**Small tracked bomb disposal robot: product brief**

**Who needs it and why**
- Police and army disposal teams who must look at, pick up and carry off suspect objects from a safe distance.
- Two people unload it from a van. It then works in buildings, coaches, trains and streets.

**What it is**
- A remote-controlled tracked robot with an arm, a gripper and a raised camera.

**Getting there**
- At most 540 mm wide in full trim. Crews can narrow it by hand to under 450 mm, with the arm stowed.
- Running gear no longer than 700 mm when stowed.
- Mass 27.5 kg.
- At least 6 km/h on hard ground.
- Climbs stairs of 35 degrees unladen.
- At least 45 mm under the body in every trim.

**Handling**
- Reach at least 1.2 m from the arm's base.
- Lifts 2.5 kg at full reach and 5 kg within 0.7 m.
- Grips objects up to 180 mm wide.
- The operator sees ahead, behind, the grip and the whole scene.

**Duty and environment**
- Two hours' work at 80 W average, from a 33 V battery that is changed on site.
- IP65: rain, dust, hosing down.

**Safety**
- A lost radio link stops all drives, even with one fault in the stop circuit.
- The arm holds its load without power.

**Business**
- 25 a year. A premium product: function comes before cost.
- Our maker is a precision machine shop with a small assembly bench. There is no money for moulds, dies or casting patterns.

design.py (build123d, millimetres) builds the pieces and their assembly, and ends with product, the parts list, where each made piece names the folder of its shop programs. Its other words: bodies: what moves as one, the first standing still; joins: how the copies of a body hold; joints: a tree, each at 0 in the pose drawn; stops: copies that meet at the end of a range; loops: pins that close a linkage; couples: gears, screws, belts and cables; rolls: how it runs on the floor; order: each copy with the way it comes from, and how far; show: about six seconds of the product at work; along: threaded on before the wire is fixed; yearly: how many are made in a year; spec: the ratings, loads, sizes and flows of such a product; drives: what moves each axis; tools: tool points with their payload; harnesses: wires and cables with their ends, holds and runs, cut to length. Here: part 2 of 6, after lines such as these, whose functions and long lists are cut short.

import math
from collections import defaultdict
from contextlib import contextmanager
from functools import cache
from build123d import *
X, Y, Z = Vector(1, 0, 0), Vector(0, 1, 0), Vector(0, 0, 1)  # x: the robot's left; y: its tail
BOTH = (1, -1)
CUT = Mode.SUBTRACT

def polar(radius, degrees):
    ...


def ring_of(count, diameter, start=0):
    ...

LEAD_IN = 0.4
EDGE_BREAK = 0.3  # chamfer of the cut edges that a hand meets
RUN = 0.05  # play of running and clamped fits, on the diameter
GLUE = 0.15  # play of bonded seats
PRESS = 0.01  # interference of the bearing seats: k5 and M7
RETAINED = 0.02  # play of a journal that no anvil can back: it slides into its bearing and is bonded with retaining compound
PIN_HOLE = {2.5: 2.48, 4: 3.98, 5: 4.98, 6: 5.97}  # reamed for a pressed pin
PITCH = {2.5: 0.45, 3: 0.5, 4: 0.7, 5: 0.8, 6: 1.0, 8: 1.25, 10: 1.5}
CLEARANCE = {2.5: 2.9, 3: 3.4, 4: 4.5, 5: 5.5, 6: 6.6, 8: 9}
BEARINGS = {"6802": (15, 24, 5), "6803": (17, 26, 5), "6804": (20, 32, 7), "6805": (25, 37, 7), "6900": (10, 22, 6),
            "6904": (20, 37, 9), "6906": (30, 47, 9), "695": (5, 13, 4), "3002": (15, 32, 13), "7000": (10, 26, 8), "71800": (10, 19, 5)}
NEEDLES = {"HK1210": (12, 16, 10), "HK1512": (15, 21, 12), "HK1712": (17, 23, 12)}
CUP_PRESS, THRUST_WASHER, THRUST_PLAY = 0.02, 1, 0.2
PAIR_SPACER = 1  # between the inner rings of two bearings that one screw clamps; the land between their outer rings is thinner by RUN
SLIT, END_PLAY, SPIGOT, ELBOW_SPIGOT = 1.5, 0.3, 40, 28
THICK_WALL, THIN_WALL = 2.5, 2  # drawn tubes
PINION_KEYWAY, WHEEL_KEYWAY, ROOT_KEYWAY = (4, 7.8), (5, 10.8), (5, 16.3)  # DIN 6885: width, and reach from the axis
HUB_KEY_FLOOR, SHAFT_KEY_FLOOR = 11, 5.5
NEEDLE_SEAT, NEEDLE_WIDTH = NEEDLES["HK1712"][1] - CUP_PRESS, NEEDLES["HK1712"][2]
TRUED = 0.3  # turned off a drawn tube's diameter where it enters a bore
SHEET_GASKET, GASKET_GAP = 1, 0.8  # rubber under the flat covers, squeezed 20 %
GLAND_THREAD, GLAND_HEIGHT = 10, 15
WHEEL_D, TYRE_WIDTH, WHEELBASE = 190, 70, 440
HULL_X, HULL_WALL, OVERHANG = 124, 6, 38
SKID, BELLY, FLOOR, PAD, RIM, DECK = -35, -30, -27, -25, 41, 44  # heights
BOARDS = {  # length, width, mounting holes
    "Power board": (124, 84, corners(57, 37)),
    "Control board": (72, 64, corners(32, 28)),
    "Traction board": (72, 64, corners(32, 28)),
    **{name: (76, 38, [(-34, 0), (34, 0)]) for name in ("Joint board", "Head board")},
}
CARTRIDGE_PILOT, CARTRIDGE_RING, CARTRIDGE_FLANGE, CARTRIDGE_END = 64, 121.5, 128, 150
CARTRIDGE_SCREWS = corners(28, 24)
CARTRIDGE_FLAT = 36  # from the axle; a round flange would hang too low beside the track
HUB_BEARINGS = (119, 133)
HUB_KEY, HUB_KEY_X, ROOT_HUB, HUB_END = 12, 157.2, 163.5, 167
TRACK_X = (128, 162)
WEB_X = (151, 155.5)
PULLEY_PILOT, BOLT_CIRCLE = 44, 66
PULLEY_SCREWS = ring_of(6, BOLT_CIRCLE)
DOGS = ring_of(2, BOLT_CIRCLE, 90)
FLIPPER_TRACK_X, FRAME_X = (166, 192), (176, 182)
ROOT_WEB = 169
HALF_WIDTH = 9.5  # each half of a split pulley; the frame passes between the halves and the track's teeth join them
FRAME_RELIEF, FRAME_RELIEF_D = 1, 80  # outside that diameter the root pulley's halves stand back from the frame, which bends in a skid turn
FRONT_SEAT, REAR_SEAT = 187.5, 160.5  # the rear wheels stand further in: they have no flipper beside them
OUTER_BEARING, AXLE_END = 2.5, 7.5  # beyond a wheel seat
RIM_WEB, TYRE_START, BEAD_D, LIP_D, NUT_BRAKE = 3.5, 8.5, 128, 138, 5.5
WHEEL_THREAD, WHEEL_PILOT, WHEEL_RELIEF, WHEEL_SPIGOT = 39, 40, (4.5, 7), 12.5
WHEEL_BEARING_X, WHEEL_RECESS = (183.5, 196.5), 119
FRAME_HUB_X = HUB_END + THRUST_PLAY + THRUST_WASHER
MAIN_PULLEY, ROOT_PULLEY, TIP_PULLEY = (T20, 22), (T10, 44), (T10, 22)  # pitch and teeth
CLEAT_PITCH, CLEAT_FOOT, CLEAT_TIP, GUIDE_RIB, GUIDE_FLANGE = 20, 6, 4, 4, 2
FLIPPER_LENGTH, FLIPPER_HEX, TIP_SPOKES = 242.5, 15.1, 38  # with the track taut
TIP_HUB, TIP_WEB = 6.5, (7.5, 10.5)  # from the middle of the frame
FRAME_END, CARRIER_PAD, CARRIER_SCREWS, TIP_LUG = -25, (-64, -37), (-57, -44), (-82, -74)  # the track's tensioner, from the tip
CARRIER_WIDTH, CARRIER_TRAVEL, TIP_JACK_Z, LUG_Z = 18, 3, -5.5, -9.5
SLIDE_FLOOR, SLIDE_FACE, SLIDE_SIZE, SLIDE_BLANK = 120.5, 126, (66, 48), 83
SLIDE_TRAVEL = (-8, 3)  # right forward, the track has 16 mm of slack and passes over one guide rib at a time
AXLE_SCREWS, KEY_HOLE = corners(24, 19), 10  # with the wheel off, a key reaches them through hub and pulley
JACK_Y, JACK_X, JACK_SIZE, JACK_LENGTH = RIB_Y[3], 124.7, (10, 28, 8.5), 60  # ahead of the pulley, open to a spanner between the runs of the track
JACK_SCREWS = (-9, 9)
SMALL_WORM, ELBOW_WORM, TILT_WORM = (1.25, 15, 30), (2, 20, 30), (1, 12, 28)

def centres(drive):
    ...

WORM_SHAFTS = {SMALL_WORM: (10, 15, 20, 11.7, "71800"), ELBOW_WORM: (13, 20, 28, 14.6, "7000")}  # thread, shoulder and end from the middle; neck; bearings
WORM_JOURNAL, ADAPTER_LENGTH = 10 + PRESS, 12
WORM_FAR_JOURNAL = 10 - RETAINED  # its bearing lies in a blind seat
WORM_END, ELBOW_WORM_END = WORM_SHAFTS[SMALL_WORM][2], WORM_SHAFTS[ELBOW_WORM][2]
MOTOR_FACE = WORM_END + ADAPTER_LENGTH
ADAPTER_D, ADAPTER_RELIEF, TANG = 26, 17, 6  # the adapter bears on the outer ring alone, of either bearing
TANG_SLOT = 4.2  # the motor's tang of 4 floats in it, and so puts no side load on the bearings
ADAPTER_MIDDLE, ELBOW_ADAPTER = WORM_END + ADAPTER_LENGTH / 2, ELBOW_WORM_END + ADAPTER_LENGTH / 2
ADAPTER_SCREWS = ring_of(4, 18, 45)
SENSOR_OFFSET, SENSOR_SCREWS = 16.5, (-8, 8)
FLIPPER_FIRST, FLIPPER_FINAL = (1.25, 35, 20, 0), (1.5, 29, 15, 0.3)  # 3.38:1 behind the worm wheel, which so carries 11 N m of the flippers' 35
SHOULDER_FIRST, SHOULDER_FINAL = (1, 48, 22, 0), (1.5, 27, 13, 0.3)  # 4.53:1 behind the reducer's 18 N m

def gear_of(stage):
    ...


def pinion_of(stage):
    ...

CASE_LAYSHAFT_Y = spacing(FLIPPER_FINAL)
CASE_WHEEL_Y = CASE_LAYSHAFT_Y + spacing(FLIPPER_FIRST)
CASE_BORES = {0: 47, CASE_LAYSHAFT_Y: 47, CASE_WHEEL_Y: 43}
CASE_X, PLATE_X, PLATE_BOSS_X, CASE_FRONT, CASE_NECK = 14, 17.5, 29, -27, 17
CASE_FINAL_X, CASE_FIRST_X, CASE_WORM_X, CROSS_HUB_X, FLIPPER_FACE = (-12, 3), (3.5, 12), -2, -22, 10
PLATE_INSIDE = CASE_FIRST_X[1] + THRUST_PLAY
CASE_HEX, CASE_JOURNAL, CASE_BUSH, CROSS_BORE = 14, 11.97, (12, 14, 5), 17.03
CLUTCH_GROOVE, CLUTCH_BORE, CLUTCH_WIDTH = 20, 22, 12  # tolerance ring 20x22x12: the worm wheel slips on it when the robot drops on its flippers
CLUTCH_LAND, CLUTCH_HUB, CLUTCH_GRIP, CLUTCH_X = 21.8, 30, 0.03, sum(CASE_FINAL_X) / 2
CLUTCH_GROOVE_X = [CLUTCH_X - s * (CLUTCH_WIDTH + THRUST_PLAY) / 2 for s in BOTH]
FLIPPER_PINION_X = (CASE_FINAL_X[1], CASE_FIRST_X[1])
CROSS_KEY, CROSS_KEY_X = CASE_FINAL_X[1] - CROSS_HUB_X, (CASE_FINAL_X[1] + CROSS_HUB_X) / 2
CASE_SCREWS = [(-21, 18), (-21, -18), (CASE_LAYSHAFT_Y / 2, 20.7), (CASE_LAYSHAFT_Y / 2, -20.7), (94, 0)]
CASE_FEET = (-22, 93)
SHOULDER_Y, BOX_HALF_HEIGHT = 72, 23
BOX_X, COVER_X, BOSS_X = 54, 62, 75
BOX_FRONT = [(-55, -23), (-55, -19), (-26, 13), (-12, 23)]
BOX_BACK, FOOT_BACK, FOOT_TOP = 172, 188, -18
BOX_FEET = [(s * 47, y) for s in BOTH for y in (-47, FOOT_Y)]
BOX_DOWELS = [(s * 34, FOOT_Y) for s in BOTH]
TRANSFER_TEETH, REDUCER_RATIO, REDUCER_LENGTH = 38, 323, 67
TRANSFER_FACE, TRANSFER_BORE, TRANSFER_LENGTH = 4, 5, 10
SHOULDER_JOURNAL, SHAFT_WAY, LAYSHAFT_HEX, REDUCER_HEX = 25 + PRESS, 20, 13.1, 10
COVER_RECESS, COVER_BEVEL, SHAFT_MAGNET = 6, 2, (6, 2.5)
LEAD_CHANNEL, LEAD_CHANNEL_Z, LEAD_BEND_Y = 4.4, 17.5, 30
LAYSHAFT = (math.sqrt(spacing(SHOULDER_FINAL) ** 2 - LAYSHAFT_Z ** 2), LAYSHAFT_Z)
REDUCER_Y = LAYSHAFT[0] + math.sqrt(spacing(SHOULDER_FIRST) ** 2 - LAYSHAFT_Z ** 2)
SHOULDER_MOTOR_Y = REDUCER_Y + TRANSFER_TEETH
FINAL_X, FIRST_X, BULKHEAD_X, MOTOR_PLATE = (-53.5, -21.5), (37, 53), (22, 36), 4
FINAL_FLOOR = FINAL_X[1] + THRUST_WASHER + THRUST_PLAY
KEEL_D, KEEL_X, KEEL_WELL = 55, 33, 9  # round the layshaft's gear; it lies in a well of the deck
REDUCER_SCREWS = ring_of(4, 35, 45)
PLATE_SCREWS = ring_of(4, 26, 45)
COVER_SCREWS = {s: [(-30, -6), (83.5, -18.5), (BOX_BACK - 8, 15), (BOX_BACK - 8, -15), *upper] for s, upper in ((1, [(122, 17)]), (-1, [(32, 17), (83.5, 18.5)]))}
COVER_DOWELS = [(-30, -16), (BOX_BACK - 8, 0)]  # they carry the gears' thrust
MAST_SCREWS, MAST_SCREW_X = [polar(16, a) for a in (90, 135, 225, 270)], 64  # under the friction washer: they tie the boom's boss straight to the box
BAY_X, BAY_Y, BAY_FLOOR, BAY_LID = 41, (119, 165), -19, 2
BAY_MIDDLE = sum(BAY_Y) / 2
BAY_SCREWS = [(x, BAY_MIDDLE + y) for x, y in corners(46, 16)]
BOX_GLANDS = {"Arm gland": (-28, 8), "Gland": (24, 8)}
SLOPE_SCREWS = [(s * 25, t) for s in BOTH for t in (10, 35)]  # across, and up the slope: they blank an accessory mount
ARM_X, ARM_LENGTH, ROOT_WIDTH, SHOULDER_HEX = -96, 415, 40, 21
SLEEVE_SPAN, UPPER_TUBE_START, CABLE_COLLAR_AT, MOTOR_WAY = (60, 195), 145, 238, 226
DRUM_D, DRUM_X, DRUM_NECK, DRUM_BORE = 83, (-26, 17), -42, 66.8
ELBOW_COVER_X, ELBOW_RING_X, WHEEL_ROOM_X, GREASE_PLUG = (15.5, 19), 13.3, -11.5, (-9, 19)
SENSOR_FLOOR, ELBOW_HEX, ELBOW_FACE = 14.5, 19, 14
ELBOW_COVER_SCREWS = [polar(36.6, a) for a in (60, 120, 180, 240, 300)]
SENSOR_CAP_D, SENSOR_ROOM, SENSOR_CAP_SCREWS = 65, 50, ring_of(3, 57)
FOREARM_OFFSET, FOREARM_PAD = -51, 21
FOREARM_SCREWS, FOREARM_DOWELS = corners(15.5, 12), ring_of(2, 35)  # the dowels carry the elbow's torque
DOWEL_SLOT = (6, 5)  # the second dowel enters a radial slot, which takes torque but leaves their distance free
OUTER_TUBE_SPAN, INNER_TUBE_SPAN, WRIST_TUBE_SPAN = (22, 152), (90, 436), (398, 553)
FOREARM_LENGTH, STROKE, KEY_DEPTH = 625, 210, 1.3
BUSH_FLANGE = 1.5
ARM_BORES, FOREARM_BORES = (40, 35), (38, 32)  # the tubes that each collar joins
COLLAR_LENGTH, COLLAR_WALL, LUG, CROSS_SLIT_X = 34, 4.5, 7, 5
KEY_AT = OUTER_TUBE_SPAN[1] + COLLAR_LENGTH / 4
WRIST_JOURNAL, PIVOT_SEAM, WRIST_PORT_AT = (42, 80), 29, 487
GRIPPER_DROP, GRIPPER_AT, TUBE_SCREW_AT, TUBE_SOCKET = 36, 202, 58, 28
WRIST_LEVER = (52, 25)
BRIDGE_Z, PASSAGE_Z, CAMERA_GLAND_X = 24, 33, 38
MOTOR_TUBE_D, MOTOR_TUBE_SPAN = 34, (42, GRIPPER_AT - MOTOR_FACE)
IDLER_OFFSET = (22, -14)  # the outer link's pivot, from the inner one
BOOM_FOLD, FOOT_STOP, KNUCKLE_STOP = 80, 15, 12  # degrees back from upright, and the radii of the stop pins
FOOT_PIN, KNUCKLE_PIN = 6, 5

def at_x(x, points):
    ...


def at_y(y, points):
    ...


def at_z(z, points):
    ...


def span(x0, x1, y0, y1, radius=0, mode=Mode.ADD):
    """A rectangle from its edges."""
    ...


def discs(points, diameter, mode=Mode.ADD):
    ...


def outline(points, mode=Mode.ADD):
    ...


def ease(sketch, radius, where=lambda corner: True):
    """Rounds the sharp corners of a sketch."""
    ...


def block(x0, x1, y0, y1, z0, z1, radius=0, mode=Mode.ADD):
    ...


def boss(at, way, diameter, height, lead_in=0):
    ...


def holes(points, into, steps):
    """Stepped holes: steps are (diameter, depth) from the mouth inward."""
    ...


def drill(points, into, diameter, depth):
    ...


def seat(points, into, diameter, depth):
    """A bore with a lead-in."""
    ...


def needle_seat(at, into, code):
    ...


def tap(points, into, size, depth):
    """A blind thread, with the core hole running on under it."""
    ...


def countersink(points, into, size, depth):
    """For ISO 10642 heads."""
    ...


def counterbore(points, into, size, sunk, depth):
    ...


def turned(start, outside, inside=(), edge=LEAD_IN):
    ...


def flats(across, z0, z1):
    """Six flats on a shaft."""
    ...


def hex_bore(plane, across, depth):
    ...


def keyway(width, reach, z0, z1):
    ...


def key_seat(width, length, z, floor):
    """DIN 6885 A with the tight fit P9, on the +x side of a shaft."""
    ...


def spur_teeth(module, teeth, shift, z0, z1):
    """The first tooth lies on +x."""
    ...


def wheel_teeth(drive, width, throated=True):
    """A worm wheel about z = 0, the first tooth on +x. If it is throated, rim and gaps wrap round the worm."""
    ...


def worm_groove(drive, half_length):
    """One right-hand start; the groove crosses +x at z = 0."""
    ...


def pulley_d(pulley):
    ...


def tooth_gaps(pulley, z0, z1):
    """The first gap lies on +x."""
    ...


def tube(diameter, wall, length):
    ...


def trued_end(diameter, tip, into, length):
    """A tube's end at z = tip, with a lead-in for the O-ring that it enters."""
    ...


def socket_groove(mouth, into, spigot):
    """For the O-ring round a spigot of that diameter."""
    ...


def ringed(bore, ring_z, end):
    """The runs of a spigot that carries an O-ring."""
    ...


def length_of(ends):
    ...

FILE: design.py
def make_hub_cartridge():
    with BuildPart() as cartridge:
        turned(HUB_BEARINGS[0], [*ringed(CARTRIDGE_PILOT, CARTRIDGE_RING, HULL_X), (85, CARTRIDGE_FLANGE), (54, CARTRIDGE_END)],
               [(47 - PRESS, HUB_BEARINGS[0] + 9), (42, HUB_BEARINGS[1]), (47 - PRESS, CARTRIDGE_END)])
        block(-50, 50, -CARTRIDGE_FLAT, CARTRIDGE_FLAT, HUB_BEARINGS[0], CARTRIDGE_END, mode=Mode.INTERSECT)
        drill(at_z(CARTRIDGE_FLANGE, CARTRIDGE_SCREWS), -Z, CLEARANCE[4], CARTRIDGE_FLANGE - HULL_X)
    return cartridge.part


def make_main_pulley():
    middle = sum(TRACK_X) / 2
    with BuildPart() as pulley:
        turned(TRACK_X[0], [(pulley_d(MAIN_PULLEY), TRACK_X[1])], [(116, WEB_X[0]), (PULLEY_PILOT, WEB_X[1]), (116, TRACK_X[1])])
        tooth_gaps(MAIN_PULLEY, TRACK_X[0], middle - GUIDE_RIB / 2)  # the rib between the two rows guides the track
        tooth_gaps(MAIN_PULLEY, middle + GUIDE_RIB / 2, TRACK_X[1])
        drill(at_z(WEB_X[0], PULLEY_SCREWS), Z, CLEARANCE[4], length_of(WEB_X))
        drill(at_z(WEB_X[0], ring_of(12, 96)), Z, 16, length_of(WEB_X))
        drill(at_z(WEB_X[0], AXLE_SCREWS), Z, KEY_HOLE, length_of(WEB_X))
    return pulley.part


def make_root_pulley():
    """Inner half of the flipper's root pulley: keyed to the hub, and carrying the main pulley."""
    start, end = FLIPPER_TRACK_X[0], FLIPPER_TRACK_X[0] + HALF_WIDTH - FRAME_RELIEF
    with BuildPart() as pulley:
        turned(WEB_X[0], [(PULLEY_PILOT - RUN, WEB_X[1]), (76, start), (pulley_d(ROOT_PULLEY), end)], [(28, ROOT_HUB), (42, ROOT_WEB), (125, end)])
        tooth_gaps(ROOT_PULLEY, start + GUIDE_FLANGE, end)
        keyway(*ROOT_KEYWAY, WEB_X[0], ROOT_HUB)
        tap(at_z(WEB_X[1], PULLEY_SCREWS), Z, 4, 9)
        drill(at_z(start, ring_of(12, 98)), Z, 18, ROOT_WEB - start)
        drill(at_z(WEB_X[1], ring_of(6, 60, 30)), Z, 12, ROOT_WEB - WEB_X[1])
    return pulley.part


def wheel_seat(x):
    """Pilot, relief and M39 x 1.5 thread for a wheel that seats at x."""
    return [(WHEEL_PILOT - RUN, x + WHEEL_RELIEF[0]), (WHEEL_THREAD - 2.4, x + WHEEL_RELIEF[1]), (WHEEL_THREAD, x + WHEEL_SPIGOT)]


def make_wheel_pulley():
    """Outer half of the root pulley: the flipper's track turns it, and it carries the front wheel."""
    start, end, clip = FLIPPER_TRACK_X[1] - HALF_WIDTH, FLIPPER_TRACK_X[1], WHEEL_BEARING_X[1]
    with BuildPart() as pulley:
        turned(start, [(FRAME_RELIEF_D, start + FRAME_RELIEF), (pulley_d(ROOT_PULLEY), end), *wheel_seat(FRONT_SEAT)[1:]],
               [(28, WHEEL_BEARING_X[0]), (32 - PRESS, clip), (33.7, clip + 1.3), (32 - PRESS, FRONT_SEAT + WHEEL_SPIGOT)])
        with BuildSketch(Plane.XY.offset(FRONT_SEAT)):  # the wheel seats inside the toothed rim
            Circle(WHEEL_RECESS / 2)
            Circle((WHEEL_PILOT - RUN) / 2, mode=CUT)
        extrude(amount=end - FRONT_SEAT, mode=CUT)
        tooth_gaps(ROOT_PULLEY, start, end - GUIDE_FLANGE)
        drill(at_z(FRONT_SEAT, ring_of(12, 101)), -Z, 16, FRONT_SEAT - start)
        seat(at_z(FRONT_SEAT, DOGS), -Z, PIN_HOLE[6], FRONT_SEAT - start)
    return pulley.part


def make_rear_axle():
    end, (length, width) = REAR_SEAT + AXLE_END, SLIDE_SIZE
    with BuildPart() as axle:
        turned(SLIDE_FLOOR, [(SLIDE_BLANK, SLIDE_FACE), (25, HUB_BEARINGS[1]), (20, HUB_BEARINGS[1] + 10), (15, end)])
        block(-length / 2, length / 2, RUN - width / 2, width / 2 - RUN, SLIDE_FLOOR, end, mode=Mode.INTERSECT)
        with BuildSketch(Plane.XY.offset(SLIDE_FLOOR)):
            for x, y in AXLE_SCREWS:  # the rear slots are open
                first, last = x - SLIDE_TRAVEL[1], length if x > 0 else x - SLIDE_TRAVEL[0]
                SlotCenterPoint(((first + last) / 2, y), (last, y), CLEARANCE[5])
        extrude(amount=SLIDE_FACE - SLIDE_FLOOR, mode=CUT)
        tap([(0, 0, end)], -Z, 6, 12)
    return axle.part


def make_jack_block():
    length, width, height = JACK_SIZE
    with BuildPart() as jack:  # its screw pushes the rear axle back, to tension the track
        block(-length / 2, length / 2, -width / 2, width / 2, 0, height, 2)
        drill([(0, y, 0) for y in JACK_SCREWS], Z, CLEARANCE[4], height)
        drill([(-length / 2, 0, JACK_X - SLIDE_FLOOR)], X, 4, length)
    return jack.part


def make_rear_hub():
    with BuildPart() as hub:
        turned(HUB_BEARINGS[1], [(PULLEY_PILOT - RUN, WEB_X[1]), (78, REAR_SEAT), *wheel_seat(REAR_SEAT)],
               [(37 - PRESS, HUB_BEARINGS[1] + 9), (32, WEB_X[1]), (21, REAR_SEAT + OUTER_BEARING), (24 - PRESS, REAR_SEAT + WHEEL_SPIGOT)])
        drill(at_z(REAR_SEAT, PULLEY_SCREWS), -Z, 4, REAR_SEAT - WEB_X[1])
        drill(at_z(REAR_SEAT, AXLE_SCREWS), -Z, KEY_HOLE, REAR_SEAT - WEB_X[1])
        seat(at_z(REAR_SEAT, DOGS), -Z, PIN_HOLE[6], REAR_SEAT - WEB_X[1])
    return hub.part


def make_rim():
    end, bead, lip = TYRE_START + TYRE_WIDTH, BEAD_D / 2, LIP_D / 2
    with BuildPart() as rim:
        with BuildSketch(Plane.XZ):
            outline([(WHEEL_PILOT / 2 + LEAD_IN, 0), (42, 0), (lip, TYRE_START), (lip, TYRE_START + 3), (bead, TYRE_START + 3), (bead, end - 3), (lip, end - 3), (lip, end - 1), (lip - 1, end),
                     (bead - 1, end), (bead - 2, end - 1), (bead - 2, 9), (42, RIM_WEB), (WHEEL_PILOT / 2, RIM_WEB), (WHEEL_PILOT / 2, LEAD_IN)])
        revolve(axis=Axis.Z)
        drill(at_z(0, DOGS), Z, 6.2, RIM_WEB)
    return rim.part


def make_wheel_nut():
    with BuildPart() as nut:  # fluted, for the hand
        turned(0, [(54, 9)], [(WHEEL_PILOT + 0.5, 1.5), (WHEEL_THREAD, 9)])
        drill(at_z(0, ring_of(8, 60, 22.5)), Z, 13, 9)
        drill([(27, 0, NUT_BRAKE)], -X, 4, 9)  # a nylon screw brakes it on the thread
    return nut.part


# ================================================================ flippers

def make_flipper_shaft():
    """A screw in each end clamps wheel bearing and flipper against the shoulder of the hexagon."""
    step_x, end = FRAME_X[1] - END_PLAY, WHEEL_BEARING_X[1] - END_PLAY
    with BuildPart() as shaft:
        turned(-end, [(15, -step_x), (17, step_x), (15, end)])
        for s in BOTH:
            flats(FLIPPER_HEX - RUN, *sorted((s * FRAME_HUB_X, s * step_x)))
            tap([(0, 0, s * end)], -s * Z, 6, 12)
        key_seat(5, CROSS_KEY, CROSS_KEY_X, SHAFT_KEY_FLOOR)
    return shaft.part


def make_flipper_frame():
    root, tip = 60, 25
    slope = math.degrees(math.asin((root - tip) / FLIPPER_LENGTH))
    x0, y0 = polar(root, 90 - slope)

    def rail(x):
        return y0 - (x - x0) * math.tan(math.radians(slope)) - 8

    half, end, lug = length_of(FRAME_X) / 2, FLIPPER_LENGTH + FRAME_END, [FLIPPER_LENGTH + x for x in TIP_LUG]
    with BuildPart() as frame:
        with BuildSketch():
            discs([(0, 0)], 2 * root)
            outline([(x0, -y0), (end, -rail(end) - 8), (end, rail(end) + 8), (x0, y0)])
        extrude(amount=half, both=True)
        with BuildSketch() as windows:  # a truss
            for panel in ([(60, 1), (60, -1), (104, -1)], [(70, 1), (113, -1), (152, 1)], [(123, -1), (157, 0.9), (157, -1)]):
                outline([(x, s * rail(x)) for x, s in panel])
            ease(windows, 5.5)
            discs(ring_of(6, 72, 30), 29)
            for s in BOTH:
                SlotCenterPoint((188, s * 19.5), (206, s * 18), 11)
            with Locations((FLIPPER_LENGTH + sum(CARRIER_SCREWS) / 2, 0)):
                SlotCenterToCenter(length_of(CARRIER_SCREWS) + 2 * CARRIER_TRAVEL, CLEARANCE[4])
        extrude(amount=half, both=True, mode=CUT)
        boss((0, 0, -half), -Z, 30, FRAME_X[0] - FRAME_HUB_X)
        hex_bore(Plane.XY.offset(half).rotated((0, 0, 90)), FLIPPER_HEX, FRAME_HUB_X - FRAME_X[1])
        block(lug[1], end + 10, -CARRIER_WIDTH / 2, CARRIER_WIDTH / 2, -half, 0, 2.2, CUT)  # guides the tip carrier
        block(*lug, -6, 6, LUG_Z, -half, 2)
        drill([(lug[1], 0, TIP_JACK_Z)], -X, 4, length_of(TIP_LUG))
    return frame.part


def make_tip_carrier():
    """Holds the tip pulley's two bearings against a land, and slides in the frame to tension the track."""
    half, side = length_of(FRAME_X) / 2, CARRIER_WIDTH / 2 - RUN
    with BuildPart() as carrier:
        with BuildSketch() as tongue:
            Circle(20)
            span(CARRIER_PAD[0], 0, -side, side)
            ease(tongue, 2.2, lambda v: v.X > FRAME_END)
        extrude(amount=-half)
        boss((0, 0, 0), Z, 40, half)
        block(*CARRIER_PAD, -side, side, LUG_Z, -half)
        boss((0, 0, -TIP_HUB), Z, 30, 2 * TIP_HUB)
        drill([(0, 0, TIP_HUB)], -Z, 19, 2 * TIP_HUB)
        for s in BOTH:
            seat([(0, 0, s * TIP_HUB)], -s * Z, 22 - PRESS, TIP_HUB - (PAIR_SPACER - RUN) / 2)
        drill([(x, 0, 0) for x in CARRIER_SCREWS], -Z, 4, -LUG_Z)
    return carrier.part


def make_tip_pulley():
    """One half; z = 0 in the middle of the frame."""
    end = length_of(FLIPPER_TRACK_X) / 2
    with BuildPart() as pulley:
        turned(end - HALF_WIDTH, [(pulley_d(TIP_PULLEY), end)], [(54, TIP_WEB[0]), (10, TIP_WEB[1]), (54, end)])
        tooth_gaps(TIP_PULLEY, end - HALF_WIDTH, end - GUIDE_FLANGE)
        drill(at_z(TIP_WEB[0], ring_of(8, TIP_SPOKES, 22.5)), Z, 11, length_of(TIP_WEB))
    return pulley.part


def make_tip_axle():
    """Its screw clamps both halves of the pulley, the inner rings and their spacers against its head."""
    end = TIP_WEB[1] - END_PLAY
    with BuildPart() as axle:
        turned(-TIP_WEB[1] - 2, [(16, -TIP_WEB[1]), (10 + PRESS, end)])
        tap([(0, 0, end)], -Z, 6, 12)
    return axle.part


def worm_bore(drive, mouth, into, depth):
    """Seats for a motor adapter and both bearings; depth: from the mouth to the worm's middle."""
    _, _, end, _, code = WORM_SHAFTS[drive]
    outside = BEARINGS[code][1]
    seats = [(ADAPTER_D, depth + end)] if outside == ADAPTER_D else [(ADAPTER_D, depth - end), (outside - PRESS, depth - end), (outside - PRESS, depth + end)]
    holes([mouth], into, [(ADAPTER_D + 2 * LEAD_IN, 0), (ADAPTER_D, LEAD_IN), *seats, (outside - 4, depth + end), (outside - 4, depth + end + 1)])


def make_flipper_gearcase():
    height, top, back = centres(SMALL_WORM), RIM - 0.3, CASE_WHEEL_Y + MOTOR_FACE
    with BuildPart() as case:
        with BuildSketch(Plane.YZ) as side:
            outline([(CASE_FRONT, PAD), (back, PAD), (back, top), (CASE_WHEEL_Y - 23, top), (CASE_WHEEL_Y - 32, -PAD), (CASE_FRONT, -PAD)])
            ease(side, 8.5, lambda v: 0 < v.X < CASE_WHEEL_Y)
        extrude(amount=CASE_X, both=True)
        block(CASE_WORM_X - CASE_NECK, CASE_WORM_X + CASE_NECK, back - ADAPTER_LENGTH, back, 13, top)
        worm_bore(SMALL_WORM, (CASE_WORM_X, back, height), -Y, MOTOR_FACE)
        for y, bore in CASE_BORES.items():
            drill([(CASE_X, y, 0)], -X, bore, 2 * CASE_X)
        for s in BOTH:
            tap(at_x(s * CASE_X, CASE_SCREWS), -s * X, 3, 5.5)
            drill([(CASE_WORM_X + s * CASE_NECK, CASE_WHEEL_Y + ADAPTER_MIDDLE, height)], -s * X, CLEARANCE[4], 6)
        tap([(0, y, PAD) for y in CASE_FEET], Z, 5, 8.3)
    return case.part


def make_gearcase_plate():
    """Its own mirror image about y = 0, so that one piece serves both sides. Two spigots locate it."""
    with BuildPart() as plate:
        with BuildSketch(Plane.XY.offset(CASE_X)) as face:
            outline([(x, s * y) for s in BOTH for x, y in [(CASE_FRONT, -PAD - 0.2), (CASE_WHEEL_Y + 7, -PAD - 0.2), (CASE_WHEEL_Y + 24, 6), (CASE_WHEEL_Y + MOTOR_FACE, 6)][::s]])
            ease(face, 3.2)
        extrude(amount=PLATE_X - CASE_X)
        with BuildSketch(Plane.XY.offset(PLATE_INSIDE)) as spigots:
            for y in (0, CASE_WHEEL_Y):
                discs([(y, 0)], CASE_BORES[y] - RUN)
            span(0, CASE_WHEEL_Y, -10, 10)
            ease(spigots, 3.2)
        extrude(amount=CASE_X - PLATE_INSIDE)
        with BuildSketch(Plane.XY.offset(PLATE_X)) as tower:  # carries the bearing and the angle sensor
            Circle(16.5)
            span(-SENSOR_OFFSET - 4.5, 0, -11, 11, 2)
            ease(tower, 6.2)
        extrude(amount=PLATE_BOSS_X - PLATE_X)
        drill([(0, 0, PLATE_INSIDE)], Z, 28, THRUST_PLAY - CROSS_HUB_X - PLATE_INSIDE)
        drill([(0, 0, PLATE_INSIDE)], Z, 23, PLATE_BOSS_X)  # passes the shaft's key
        seat([(0, 0, PLATE_BOSS_X)], -Z, 26 - PRESS, 5)
        seat([(y, 0, PLATE_INSIDE) for y in (CASE_LAYSHAFT_Y, CASE_WHEEL_Y)], Z, CASE_BUSH[1], PLATE_X - PLATE_INSIDE)
        countersink(at_z(PLATE_X, CASE_SCREWS), -Z, 3, PLATE_X - CASE_X)
        tap([(-SENSOR_OFFSET, y, PLATE_BOSS_X) for y in SENSOR_SCREWS], -Z, 2.5, 5.5)
    return plate.part


def make_cross_gear():
    with BuildPart() as gear:
        spur_teeth(*gear_of(FLIPPER_FINAL), *CASE_FINAL_X)
        boss((0, 0, CASE_FINAL_X[0]), -Z, 27, CASE_FINAL_X[0] - CROSS_HUB_X, LEAD_IN)
        seat([(0, 0, CASE_FINAL_X[1])], -Z, CROSS_BORE, CROSS_KEY)
        keyway(*WHEEL_KEYWAY, CROSS_HUB_X, CASE_FINAL_X[1])
    return gear.part


def make_flipper_layshaft():
    """A pinion, and beside it the hexagon for the gear that drives it."""
    end = PLATE_INSIDE + CASE_BUSH[2]
    with BuildPart() as shaft:
        turned(-end, [(CASE_JOURNAL, CASE_FINAL_X[0]), (15.8, CASE_FINAL_X[1]), (18, CASE_FIRST_X[0]), (15.8, CASE_FIRST_X[1]), (CASE_JOURNAL, end)])
        flats(CASE_HEX - RUN, *CASE_FIRST_X)
        spur_teeth(*pinion_of(FLIPPER_FINAL), *CASE_FINAL_X)
    return shaft.part


def make_flipper_pinion():
    """A pinion, and beside it the groove for the clutch ring, between two lands that centre the worm wheel."""
    end = PLATE_INSIDE + CASE_BUSH[2]
    with BuildPart() as shaft:
        turned(-end, [(CASE_JOURNAL, CASE_FINAL_X[0]), (CLUTCH_LAND, CLUTCH_GROOVE_X[0]), (CLUTCH_GROOVE, CLUTCH_GROOVE_X[1]), (CLUTCH_LAND, FLIPPER_PINION_X[1]), (CASE_JOURNAL, end)])
        spur_teeth(*pinion_of(FLIPPER_FIRST), *FLIPPER_PINION_X)
    return shaft.part


def make_clutch_ring():
    half, rim, strip = CLUTCH_WIDTH / 2, 2, CLUTCH_GROOVE + 0.8
    with BuildPart() as ring:
        turned(-half, [(strip, rim - half), (CLUTCH_BORE + CLUTCH_GRIP, half - rim), (strip, half)], [(CLUTCH_GROOVE - CLUTCH_GRIP, half)])
        block(0, CLUTCH_BORE, -1, 1, -half, half, mode=CUT)
    return ring.part


def make_flipper_gear():
    with BuildPart() as gear:
        spur_teeth(*gear_of(FLIPPER_FIRST), *CASE_FIRST_X)
        hex_bore(Plane.XY.offset(CASE_FIRST_X[0]), CASE_HEX, length_of(CASE_FIRST_X))
    return gear.part


def make_flipper_wheel():
    with BuildPart() as wheel:
        wheel_teeth(SMALL_WORM, FLIPPER_FACE)
        boss((0, 0, 0), -Z, CLUTCH_HUB, CASE_WORM_X - CASE_FINAL_X[0], LEAD_IN)
        seat([(0, 0, FLIPPER_FACE / 2)], -Z, CLUTCH_BORE, length_of(CASE_FINAL_X))
    return wheel.part


def worm(drive):
    """It runs on two bearings; the motor's tang enters the slot at +z."""
    threaded, shoulder, end, neck, _ = WORM_SHAFTS[drive]
    with BuildPart() as part:
        turned(-end, [(WORM_FAR_JOURNAL, -shoulder), (neck, shoulder), (WORM_JOURNAL, end + 1 + TANG)])
        worm_groove(drive, threaded)
        block(-6, 6, -TANG_SLOT / 2, TANG_SLOT / 2, end + 1, end + 1 + TANG, mode=CUT)
    return part.part


def make_worm():  # for flippers and gripper
    return worm(SMALL_WORM)


def make_elbow_worm():
    return worm(ELBOW_WORM)


def make_motor_adapter():
    with BuildPart() as adapter:  # z from the small worm's middle
        turned(WORM_END, [(ADAPTER_D - RUN, MOTOR_FACE)], [(ADAPTER_RELIEF, WORM_END + 0.8), (11, MOTOR_FACE)])
        counterbore(at_z(WORM_END, ADAPTER_SCREWS), Z, 2.5, 4, MOTOR_FACE - WORM_END)
        drill([(-ADAPTER_D / 2, 0, ADAPTER_MIDDLE)], X, 4, ADAPTER_D)
    return adapter.part


# ================================================================ shoulder

def box_side(sketch, keel):
    outline([*BOX_FRONT, (BOX_BACK, BOX_HALF_HEIGHT), (BOX_BACK, -BOX_HALF_HEIGHT)])
    if keel:
        discs([LAYSHAFT], KEEL_D)
        span(0, BOX_BACK, BOX_HALF_HEIGHT, KEEL_D, mode=CUT)
        ease(sketch, 10.5, lambda v: 0 < v.X < REDUCER_Y and v.Y < 0)


def box_slope():
    """The sloping front, with y running up it."""
    (y0, z0), (y1, z1) = BOX_FRONT[1:3]
    return Plane((0, y0, z0), x_dir=X, z_dir=(0, z0 - z1, y1 - y0))


def make_shoulder_box():
    with BuildPart() as box:
        with BuildSketch(Plane.YZ) as side:
            box_side(side, False)
            span(BOX_BACK, FOOT_BACK, -BOX_HALF_HEIGHT, FOOT_TOP)
        extrude(amount=BOX_X, both=True)
        with BuildSketch(Plane.YZ.offset(KEEL_X)) as side:
            box_side(side, True)
        extrude(amount=BOX_X - KEEL_X)
        with BuildSketch(Plane.YZ.offset(-BOX_X)) as room:  # the final stage
            Circle(21.6)
            discs([LAYSHAFT], 24.4)
            ease(room, 4)
        extrude(amount=FINAL_FLOOR + BOX_X, mode=CUT)
        with BuildSketch(Plane.YZ.offset(-BOX_X)):  # reducer and motor side by side
            discs([(REDUCER_Y, 0), (SHOULDER_MOTOR_Y, 0)], 42.8)
            span(REDUCER_Y, SHOULDER_MOTOR_Y, -13, 13)
        extrude(amount=BULKHEAD_X[0] + BOX_X, mode=CUT)
        with BuildSketch(Plane.YZ.offset(BULKHEAD_X[1])):  # the first stage
            discs([LAYSHAFT], KEEL_D - 4)
            span(LAYSHAFT[0], REDUCER_Y + 17.5, -17.5, 17.5, 6.5)
        extrude(amount=BOX_X - BULKHEAD_X[1], mode=CUT)
        drill([(BOX_X, 0, 0)], -X, SHAFT_WAY, BOX_X + 5)
        tap(at_x(BOX_X, MAST_SCREWS), -X, 5, 11.5)
        drill([(BOX_X, SHOULDER_MOTOR_Y, 0)], -X, 38, BOX_X - BULKHEAD_X[0])
        needle_seat((FINAL_FLOOR, 0, 0), X, "HK1712")
        drill([(FINAL_FLOOR, 0, 0)], X, 19, -FINAL_FLOOR)
        drill([(FINAL_FLOOR, *LAYSHAFT)], X, NEEDLES["HK1512"][1] - CUP_PRESS, NEEDLES["HK1512"][2])
        needle_seat((BULKHEAD_X[1], *LAYSHAFT), -X, "HK1512")
        drill([(FINAL_FLOOR, *LAYSHAFT)], X, 18, BULKHEAD_X[1] - FINAL_FLOOR)
        drill([(BULKHEAD_X[0], REDUCER_Y, 0)], X, 24, length_of(BULKHEAD_X))
        seat([(BULKHEAD_X[1], REDUCER_Y, 0)], -X, 26 - PRESS, 5)
        countersink([(BULKHEAD_X[1], REDUCER_Y + y, z) for y, z in REDUCER_SCREWS], -X, 3, length_of(BULKHEAD_X))
        block(-BAY_X, BAY_X, *BAY_Y, BAY_FLOOR, BOX_HALF_HEIGHT, 6.5, CUT)
        tap(at_z(BOX_HALF_HEIGHT, BAY_SCREWS), -Z, 3, 7)
        drill([(x, BAY_MIDDLE + y, -BOX_HALF_HEIGHT) for x, y in BOARDS["Joint board"][2]], Z, 3, BAY_FLOOR + BOX_HALF_HEIGHT)
        drill(at_y(BOX_BACK, BOX_GLANDS.values()), -Y, GLAND_THREAD, BOX_BACK - BAY_Y[1])
        for s in BOTH:
            block(s * 40, s * 70, -70, -40, FOOT_TOP, 0, 6.5, CUT)
            tap(at_x(s * BOX_X, COVER_SCREWS[s]), -s * X, 3, 7)
            seat(at_x(s * BOX_X, COVER_DOWELS), -s * X, PIN_HOLE[6], 8)
        drill(at_z(FOOT_TOP, BOX_FEET), -Z, CLEARANCE[6], FOOT_TOP + BOX_HALF_HEIGHT)
        seat(at_z(-BOX_HALF_HEIGHT, BOX_DOWELS), Z, 6 + RUN, FOOT_TOP + BOX_HALF_HEIGHT)
        tap([box_slope().from_local_coords(p) for p in SLOPE_SCREWS], -box_slope().z_dir, 4, 7.2)
    return box.part


def box_cover(s):
    """Plate, boss and screw holes of the cover on side s."""
    with BuildSketch(Plane.YZ.offset(s * BOX_X)) as side:
        box_side(side, s > 0)
    plate = extrude(side.sketch, s * (COVER_X - BOX_X))
    chamfer([edge for edge in plate.faces().sort_by(Axis((0, 0, 0), s * X))[-1].edges() if BOX_FRONT[0][0] + 1 < edge.center().Y < 0 and edge.center().Z > BOX_FRONT[1][1]], COVER_BEVEL)
    boss((s * COVER_X, 0, 0), s * X, 44, BOSS_X - COVER_X, LEAD_IN)
    counterbore(at_x(s * COVER_X, COVER_SCREWS[s]), -s * X, 3, 3.5, COVER_X - BOX_X)
    seat(at_x(s * BOX_X, COVER_DOWELS), s * X, 6 + RUN, 6.5)


def make_arm_cover():
    with BuildPart() as cover:
        box_cover(-1)
        with BuildSketch(Plane.YZ.offset(-COVER_X)) as pad:  # behind the layshaft's bearing
            Circle(22)
            discs([LAYSHAFT], 22)
            ease(pad, 8.5)
        extrude(amount=-4)
        with BuildSketch(Plane.YZ.offset(-BOX_X)):  # for the hubs of the transfer gears
            span(REDUCER_Y - 10, SHOULDER_MOTOR_Y + 10, -10, 10, 6.5)
        extrude(amount=-COVER_RECESS, mode=CUT)
        needle_seat((-BOX_X, *LAYSHAFT), -X, "HK1210")
        seat([(-BOX_X, 0, 0)], -X, 37 - PRESS, 15)
        drill([(-BOX_X, 0, 0)], -X, 30, BOSS_X - BOX_X)
        seat([(-BOSS_X, 0, 0)], X, 32, 4)
    return cover.part

def make_boom_cover():
    with BuildPart() as cover:
        box_cover(1)
        with BuildSketch(Plane.YZ.offset(BOX_X)):  # for the shaft sensor and its leads
            RectangleRounded(23, 12, 2.5)
            SlotCenterPoint((LEAD_BEND_Y / 2, 10.5), (LEAD_BEND_Y, LEAD_CHANNEL_Z), LEAD_CHANNEL)
            span(LEAD_BEND_Y, SHOULDER_MOTOR_Y, LEAD_CHANNEL_Z - LEAD_CHANNEL / 2, LEAD_CHANNEL_Z + LEAD_CHANNEL / 2)
            span(SHOULDER_MOTOR_Y - 14, SHOULDER_MOTOR_Y + 12, -13, LEAD_CHANNEL_Z + LEAD_CHANNEL / 2, 9)
        extrude(amount=COVER_RECESS, mode=CUT)
        seat([(BOX_X, REDUCER_Y, 0)], X, 26 - PRESS, 5)
        drill([(BOX_X, REDUCER_Y, 0)], X, 23, 5.5)
        boss((BOSS_X, 0, 0), X, 16 - RUN, 14, LEAD_IN)
        tap([(BOSS_X + 14, 0, 0)], -X, 8, 20)
        seat([(BOSS_X, *polar(FOOT_STOP, 90 - BOOM_FOLD / 2))], -X, PIN_HOLE[FOOT_PIN], 12)
        tap([(BOX_X + COVER_RECESS, y, 0) for y in SENSOR_SCREWS], X, 2.5, 5.5)
        counterbore(at_x(BOSS_X, MAST_SCREWS), -X, 5, BOSS_X - MAST_SCREW_X, BOSS_X - BOX_X)
    return cover.part


def bay_plan():
    span(-BAY_X - 10, BAY_X + 10, BAY_Y[0] - 5, BAY_Y[1] + 5, 4)
    discs(BAY_SCREWS, CLEARANCE[3], CUT)


def make_bay_lid():
    with BuildPart() as lid:
        with BuildSketch():
            bay_plan()
        extrude(amount=BAY_LID)
    return lid.part


def make_bay_gasket():
    with BuildPart() as gasket:
        with BuildSketch():
            bay_plan()
            span(-BAY_X, BAY_X, *BAY_Y, 6.5, CUT)
        extrude(amount=SHEET_GASKET)
    return gasket.part


def make_motor_plate():
    with BuildPart() as plate:  # origin on the reducer's axis
        with BuildSketch() as face:
            discs([(0, 0), (TRANSFER_TEETH, 0)], 37)
            span(0, TRANSFER_TEETH, -11, 11)
            ease(face, 3.2)
        extrude(amount=MOTOR_PLATE)
        for x in (0, TRANSFER_TEETH):
            seat([(x, 0, 0)], Z, 16, MOTOR_PLATE)
            countersink([(x + a, b, MOTOR_PLATE) for a, b in PLATE_SCREWS], -Z, 3, MOTOR_PLATE)
    return plate.part


def hub_gear(teeth, face, bore, hub_d, length):
    """Module 1, with a set screw on the shaft's flat."""
    with BuildPart() as gear:
        spur_teeth(1, teeth, 0, 0, face)
        boss((0, 0, face), Z, hub_d, length - face, LEAD_IN)
        seat([(0, 0, 0)], Z, bore, length)
        drill([(hub_d / 2, 0, (face + length) / 2)], -X, 3, hub_d / 2)
    return gear.part


def make_transfer_gear():
    return hub_gear(TRANSFER_TEETH, TRANSFER_FACE, TRANSFER_BORE, 14, TRANSFER_LENGTH)


def make_shoulder_pinion():
    """It runs between two bearings of its own, so that the reducer's shaft brings it torque alone."""
    start, end = BULKHEAD_X[1] - 5, BOX_X + 5
    with BuildPart() as pinion:
        turned(start, [(17 + PRESS, BULKHEAD_X[1]), (19, BOX_X), (17 - RETAINED, end)])
        spur_teeth(*pinion_of(SHOULDER_FIRST), *FIRST_X)
        hex_bore(Plane.XY.offset(start), REDUCER_HEX, end - start)
    return pinion.part


def make_shoulder_gear():
    start, end = BULKHEAD_X[1] + THRUST_PLAY, BOX_X - THRUST_PLAY
    with BuildPart() as gear:
        turned(start, [(24, end)])
        spur_teeth(*gear_of(SHOULDER_FIRST), *FIRST_X)
        hex_bore(Plane.XY.offset(start), LAYSHAFT_HEX, end - start)
        drill(at_z(FIRST_X[0], ring_of(9, 32, 20)), Z, 7.5, length_of(FIRST_X))
    return gear.part


def make_shoulder_layshaft():
    """The final pinion is cut in it, between two needle bearings."""
    end = BOX_X - 1
    with BuildPart() as shaft:
        turned(1 - BOX_X - NEEDLES["HK1210"][2], [(12, FINAL_X[0]), (15, end)])
        spur_teeth(*pinion_of(SHOULDER_FINAL), *FINAL_X)
        flats(LAYSHAFT_HEX - RUN, BULKHEAD_X[1], end)
    return shaft.part


def make_shoulder_shaft():
    """Its slim end only carries the sensor's magnet."""
    start, shoulder = ARM_X - ROOT_WIDTH / 2 + END_PLAY, ARM_X + ROOT_WIDTH / 2
    with BuildPart() as shaft:
        turned(start, [(23.6, shoulder), (SHOULDER_JOURNAL, -BOX_X - 1), (28.6, FINAL_X[0] + 1), (17, FINAL_FLOOR + NEEDLE_WIDTH + 1), (9, BOX_X + 1 - SHAFT_MAGNET[1])])
        spur_teeth(*gear_of(SHOULDER_FINAL), *FINAL_X)
        flats(SHOULDER_HEX - RUN, start, shoulder)
        tap([(0, 0, start)], Z, 6, 14)
    return shaft.part


def make_shoulder_cap():
    with BuildPart() as cap:
        turned(0, [(36, 5)])
        countersink([(0, 0, 5)], -Z, 6, 5)
    return cap.part


# ================================================================ lower arm and elbow

def eye_block(width, depth, length, spigot, bore):
    """A round-ended block about the x axis, with a hollow spigot for a bonded tube."""
    with BuildSketch(Plane.YZ) as side:
        Circle(depth / 2)
        span(-depth / 2, depth / 2, 0, length)
    extrude(side.sketch, width / 2, both=True)
    block(-width / 2, width / 2, -depth / 2, depth / 2, -depth, length, 8, Mode.INTERSECT)
    boss((0, 0, length), Z, spigot - GLUE, SPIGOT, LEAD_IN)
    drill([(0, 0, length + SPIGOT)], -Z, bore, length + 20)


def make_arm_root():
    with BuildPart() as root:
        eye_block(ROOT_WIDTH, 42, SLEEVE_SPAN[0], ARM_BORES[1] - TRUED, 29)
        hex_bore(Plane((-ROOT_WIDTH / 2, 0, 0), x_dir=Y, z_dir=X), SHOULDER_HEX, ROOT_WIDTH)
    return root.part


def make_arm_sleeve():
    with BuildPart() as sleeve:
        turned(0, [(40, length_of(SLEEVE_SPAN))], [(ARM_BORES[1] - TRUED + RUN, length_of(SLEEVE_SPAN))])
        socket_groove((0, 0, length_of(SLEEVE_SPAN)), -Z, ARM_BORES[1] - TRUED)
    return sleeve.part


def make_arm_tube():
    with BuildPart() as part:
        add(tube(ARM_BORES[1], THICK_WALL, ARM_LENGTH + DRUM_NECK - UPPER_TUBE_START))
        trued_end(ARM_BORES[1], 0, Z, SLEEVE_SPAN[1] - UPPER_TUBE_START)
        drill([(-ARM_BORES[1] / 2, 0, MOTOR_WAY - UPPER_TUBE_START)], X, 7, 5)  # the motor's leads
    return part.part


def pinch_x(bore):
    return bore / 2 + COLLAR_WALL + 5


def collar(bores, length, side=1):
    """A slit ring with one pinch screw for each bore; the bores follow each other along z, and the heads lie on that side of y."""
    step, reach = length / len(bores), pinch_x(max(bores))
    for k, bore in enumerate(bores):
        with BuildSketch(Plane.XY.offset(k * step)) as ring:
            Circle(bore / 2 + COLLAR_WALL)
            span(0, reach + 5.5, -LUG, LUG)
            ease(ring, 1.5, lambda v: v.X > reach)
            ease(ring, 4.2)
        extrude(ring.sketch, step)
    seat([(0, 0, 0)], Z, bores[0] + RUN, step)
    seat([(0, 0, length)], -Z, bores[-1] + RUN, step)
    block(0, reach + 6, -SLIT / 2, SLIT / 2, 0, length, mode=CUT)
    if len(bores) > 1:  # a cross slit lets each screw squeeze its own tube
        block(CROSS_SLIT_X, reach + 6, -reach, reach, step - SLIT, step, mode=CUT)
    for k in range(len(bores)):
        holes([(reach, side * (LUG + 3), (k + 0.5) * step)], -side * Y, [(7.5, 0), (7.5, 3.3), (CLEARANCE[4], 3.3), (CLEARANCE[4], LUG + 3), (4, LUG + 3), (4, 2 * LUG + 3)])


def make_arm_collar():
    with BuildPart() as part:
        collar(ARM_BORES, COLLAR_LENGTH, -1)
    return part.part


def make_tube_collar():
    with BuildPart() as part:
        collar(ARM_BORES[1:], COLLAR_LENGTH / 2)
    return part.part


def make_telescope_collar():
    with BuildPart() as part:
        collar(FOREARM_BORES, COLLAR_LENGTH)
        drill([(0, -16 - COLLAR_WALL, 0.75 * COLLAR_LENGTH)], Y, 4, 6)
    return part.part


def make_wrist_collar():
    with BuildPart() as part:
        collar(2 * FOREARM_BORES[1:], COLLAR_LENGTH)
    return part.part


def make_elbow_housing():
    """Origin on the elbow axis; the worm lies in line with the tube."""
    back, (outer, inner) = centres(ELBOW_WORM), DRUM_X
    with BuildPart() as housing:
        with BuildSketch(Plane.YZ.offset(outer)) as side:
            Circle(DRUM_D / 2)
            span(back - 19, back + 19, DRUM_NECK, ELBOW_WORM_END + 4)
            ease(side, 8.5, lambda v: v.Y > 0)
            outline([(0, -DRUM_D / 2), (back - 19, DRUM_NECK), (back - 19, 0), (0, 0)])
        extrude(amount=inner - outer)
        boss((0, back, DRUM_NECK), -Z, 30 - GLUE, ELBOW_SPIGOT, LEAD_IN)
        seat([(inner, 0, 0)], -X, 79.5, inner - ELBOW_COVER_X[0])
        seat([(ELBOW_COVER_X[0], 0, 0)], -X, DRUM_BORE, ELBOW_COVER_X[0] - WHEEL_ROOM_X)
        seat([(outer, 0, 0)], X, 37 - PRESS, 12.5)
        drill([(outer, 0, 0)], X, 33, 20)
        drill(at_x(outer, ring_of(8, 59, 22.5)), X, 15, 11.5)
        worm_bore(ELBOW_WORM, (0, back, DRUM_NECK - ELBOW_SPIGOT), Z, ELBOW_SPIGOT - DRUM_NECK)
        countersink([(inner, back, -ELBOW_ADAPTER)], -X, 4, inner - 10)
        countersink([(outer, back, -ELBOW_ADAPTER)], X, 4, -outer - 10)
        tap(at_x(ELBOW_COVER_X[0], ELBOW_COVER_SCREWS), -X, 3, 7.5)
        tap(at_z(DRUM_NECK, [GREASE_PLUG]), Z, 4, 7.2)
        drill(at_z(DRUM_NECK, [GREASE_PLUG]), Z, 4 - PITCH[4], 18)
    return housing.part


def make_elbow_cover():
    with BuildPart() as cover:
        turned(8, [(60, 10.5), *ringed(DRUM_BORE, ELBOW_RING_X, ELBOW_COVER_X[0]), (79, ELBOW_COVER_X[1])], [(23, SENSOR_FLOOR - 5), (26 - PRESS, SENSOR_FLOOR), (SENSOR_ROOM, ELBOW_COVER_X[1])])
        drill(at_z(ELBOW_COVER_X[1], ELBOW_COVER_SCREWS), -Z, CLEARANCE[3], length_of(ELBOW_COVER_X))
        tap(at_z(ELBOW_COVER_X[1], SENSOR_CAP_SCREWS), -Z, 3, 5.5)
        drill([(-SENSOR_OFFSET, y, SENSOR_FLOOR) for y in SENSOR_SCREWS], -Z, 2.5, SENSOR_FLOOR - 8)
    return cover.part


def make_sensor_cap():
    with BuildPart() as cap:
        with BuildSketch():
            Circle(SENSOR_CAP_D / 2)
            discs(SENSOR_CAP_SCREWS, CLEARANCE[3], CUT)
            discs([(0, 18)], 7, CUT)
        extrude(amount=1.5)
    return cap.part


def make_sensor_gasket():
    with BuildPart() as gasket:
        with BuildSketch():
            Circle(SENSOR_CAP_D / 2)
            Circle(SENSOR_ROOM / 2, mode=CUT)
            discs(SENSOR_CAP_SCREWS, CLEARANCE[3], CUT)
        extrude(amount=SHEET_GASKET)
    return gasket.part


def make_elbow_wheel():
    with BuildPart() as wheel:
        wheel_teeth(ELBOW_WORM, ELBOW_FACE)
        hex_bore(Plane.XY.offset(-ELBOW_FACE / 2), ELBOW_HEX, ELBOW_FACE)
    return wheel.part


def make_elbow_shaft():
    start = FOREARM_OFFSET + FOREARM_PAD
    with BuildPart() as shaft:
        turned(start, [(52, start + 3.5), (28, DRUM_X[0] + 5.5), (25.01, -ELBOW_FACE / 2), (21.4, ELBOW_FACE / 2), (17, SENSOR_FLOOR), (16.2, SENSOR_FLOOR + 1.1), (17, SENSOR_FLOOR + 4)],
               [(0, start + 6), (11, SENSOR_FLOOR + 4)])  # blind, so that the sensor's room is shut
        flats(ELBOW_HEX - RUN, -ELBOW_FACE / 2, ELBOW_FACE / 2)
        countersink(at_z(start + 3.5, FOREARM_SCREWS), -Z, 4, 3.5)
        hole, slot = at_z(start, FOREARM_DOWELS)
        seat([hole], Z, 5, 3.5)  # H7, on pins of m6
        for beyond, depth, taper in ((0, 3.5, 0), (EDGE_BREAK, EDGE_BREAK, 45)):
            with BuildSketch(Plane(slot)):
                SlotOverall(*(size + 2 * beyond for size in DOWEL_SLOT))
            extrude(amount=depth, taper=taper, mode=CUT)
    return shaft.part


# ================================================================ forearm and wrist

def make_forearm_socket():
    with BuildPart() as socket:
        with BuildSketch(Plane.XY.offset(-26)) as section:
            span(-FOREARM_PAD - 1, FOREARM_PAD, -22, 22)
            ease(section, 21.5, lambda v: v.X < 0)
        extrude(amount=52)
        boss((0, 0, 26), Z, 2 * FOREARM_PAD - 0.2, 36, LEAD_IN)
        seat([(0, 0, -26)], Z, 34, 88)
        seat([(0, 0, 62)], -Z, 38 + GLUE, 62 - OUTER_TUBE_SPAN[0])
        tap(at_x(FOREARM_PAD, FOREARM_SCREWS), -X, 4, 7.6)
        seat(at_x(FOREARM_PAD, FOREARM_DOWELS), -X, PIN_HOLE[5], 9.5)
    return socket.part


def make_outer_tube():
    return tube(FOREARM_BORES[0], THIN_WALL, length_of(OUTER_TUBE_SPAN) - BUSH_FLANGE)


def make_guide_bush():
    with BuildPart() as bush:  # its flange is caught between the outer tube and the collar
        turned(INNER_TUBE_SPAN[0] + 2 - OUTER_TUBE_SPAN[1], [(33.75, -BUSH_FLANGE), (37.6, 0)], [(32.25, 0)])
    return bush.part


def make_inner_tube():
    with BuildPart() as part:
        add(tube(FOREARM_BORES[1], THICK_WALL, length_of(INNER_TUBE_SPAN)))
        trued_end(FOREARM_BORES[1], length_of(INNER_TUBE_SPAN), -Z, INNER_TUBE_SPAN[1] - WRIST_TUBE_SPAN[0])
        with BuildSketch(Plane.XZ.offset(FOREARM_BORES[1] / 2 - KEY_DEPTH)):  # the key screw runs in this groove, whose ends stop the slide
            with Locations((0, KEY_AT + STROKE / 2 - INNER_TUBE_SPAN[0])):
                SlotOverall(STROKE + 4.1, 4.1, rotation=90)
        extrude(amount=2, mode=CUT)
    return part.part


def make_wrist_tube():
    start, end = WRIST_TUBE_SPAN
    with BuildPart() as part:
        turned(0, [(38, 72), (41, 84), (38, 94), (32, end - start)], [(32 - TRUED + RUN, INNER_TUBE_SPAN[1] - start), (26, end - start - 22), (27, end - start)])
        socket_groove((0, 0, 0), Z, FOREARM_BORES[1] - TRUED)
        socket_groove((0, 0, end - start), -Z, 27 - RUN)
        drill([(FOREARM_BORES[0] / 2, 0, WRIST_PORT_AT - start)], -X, 3, 8)  # port for the leak test
    return part.part


def make_wrist_head():
    shoulder = WRIST_TUBE_SPAN[1] - FOREARM_LENGTH
    with BuildPart() as head:  # origin on the wrist axis
        turned(shoulder - 20, [(27 - RUN, shoulder), (32, -18), (42, 18)], [(22, -20), (13, 0), (0, 18)])
        block(-16.2, 16.2, -16.2, 16.2, shoulder - 20, 18, mode=Mode.INTERSECT)
        seat([(16.2, 0, 0)], -X, 24, 33)
        drill([(0, 0, 18)], -Z, 5, 8)
    return head.part


def make_wrist_pivot():
    end = WRIST_JOURNAL[1]
    with BuildPart() as pivot:  # hollow, for the cable
        turned(-16.2, [(24.03, 16.2), (29, PIVOT_SEAM - 0.5), (28, PIVOT_SEAM + 0.5), (29, WRIST_JOURNAL[0]), (26 - RUN, end)], [(0, -10), (19, end - 10), (20, end)])
        drill([(-13, 0, 0)], X, 13, 13)
        drill([(13, 0, 0)], -X, 5.1, 13)  # the head's screw enters here and carries the torque
    return pivot.part


def make_wrist_cap():
    with BuildPart() as cap:  # M20 x 1
        turned(-8, [(20, -2), (18.4, 0), (38, 5)], [(GLAND_THREAD, 5)])
    return cap.part


def make_wrist_bracket():
    """Clamps on the pivot, and reaches back under the forearm to hold the gripper's tube."""
    near, far, low = WRIST_JOURNAL[0] + 0.1, WRIST_JOURNAL[1] - 0.1, -GRIPPER_DROP
    with BuildPart() as bracket:
        with BuildSketch(Plane.YZ.offset(near)) as side:
            Circle(19)
            outline([(8, 0), (8, 31), (-12, 31), (-22, 42), (low - 9, 42), (low - 9, BRIDGE_Z), (-12, 0)])
            ease(side, 4.2, lambda v: abs(math.hypot(v.X, v.Y) - 19) < 0.01 or math.hypot(v.X + 12, v.Y - 31) < 0.01)
        extrude(amount=far - near)
        with BuildSketch(Plane.XY.offset(BRIDGE_Z)) as bridge:
            discs([(0, low)], 42)
            span(0, near + 5, low - 9, low + 9)
            ease(bridge, 4.5, lambda v: v.X < 25)
            span(near - 4.5, near + 5, low, low + 13.5)
            discs([(near - 4.5, low + 13.5)], 9, CUT)
        extrude(amount=18)
        boss((0, low, MOTOR_TUBE_SPAN[0]), Z, 42, TUBE_SOCKET)
        seat([(0, low, MOTOR_TUBE_SPAN[0] + TUBE_SOCKET)], -Z, MOTOR_TUBE_D - TRUED + RUN, TUBE_SOCKET)
        socket_groove((0, low, MOTOR_TUBE_SPAN[0] + TUBE_SOCKET), -Z, MOTOR_TUBE_D - TRUED)
        drill([(-21, low, TUBE_SCREW_AT)], X, 4, 5)
        drill([(0, low - 21, TUBE_SCREW_AT)], Y, 4, 5)
        drill([(0, low, MOTOR_TUBE_SPAN[0])], -Z, 30, 16)
        seat([(near, 0, 0)], X, 26, far - near)
        block(near, far, -SLIT / 2, SLIT / 2, 0, 32, mode=CUT)
        holes([(WRIST_LEVER[0], 8, WRIST_LEVER[1])], -Y, [(CLEARANCE[6], 0), (CLEARANCE[6], 8), (6, 8), (6, 22), (5, 22), (5, 24)])
        holes([(far, low, PASSAGE_Z)], -X, [(GLAND_THREAD, 0), (GLAND_THREAD, 9), (8.5, 9), (8.5, far - 10)])
        tap([(CAMERA_GLAND_X, low, 42)], -Z, GLAND_THREAD, 11)
    return bracket.part


# ================================================================ gripper; origin in the middle of its worm

def finger_pivots(s):
    inner = centres(SMALL_WORM)
    return (s * inner, 0), (s * (inner + IDLER_OFFSET[0]), IDLER_OFFSET[1])
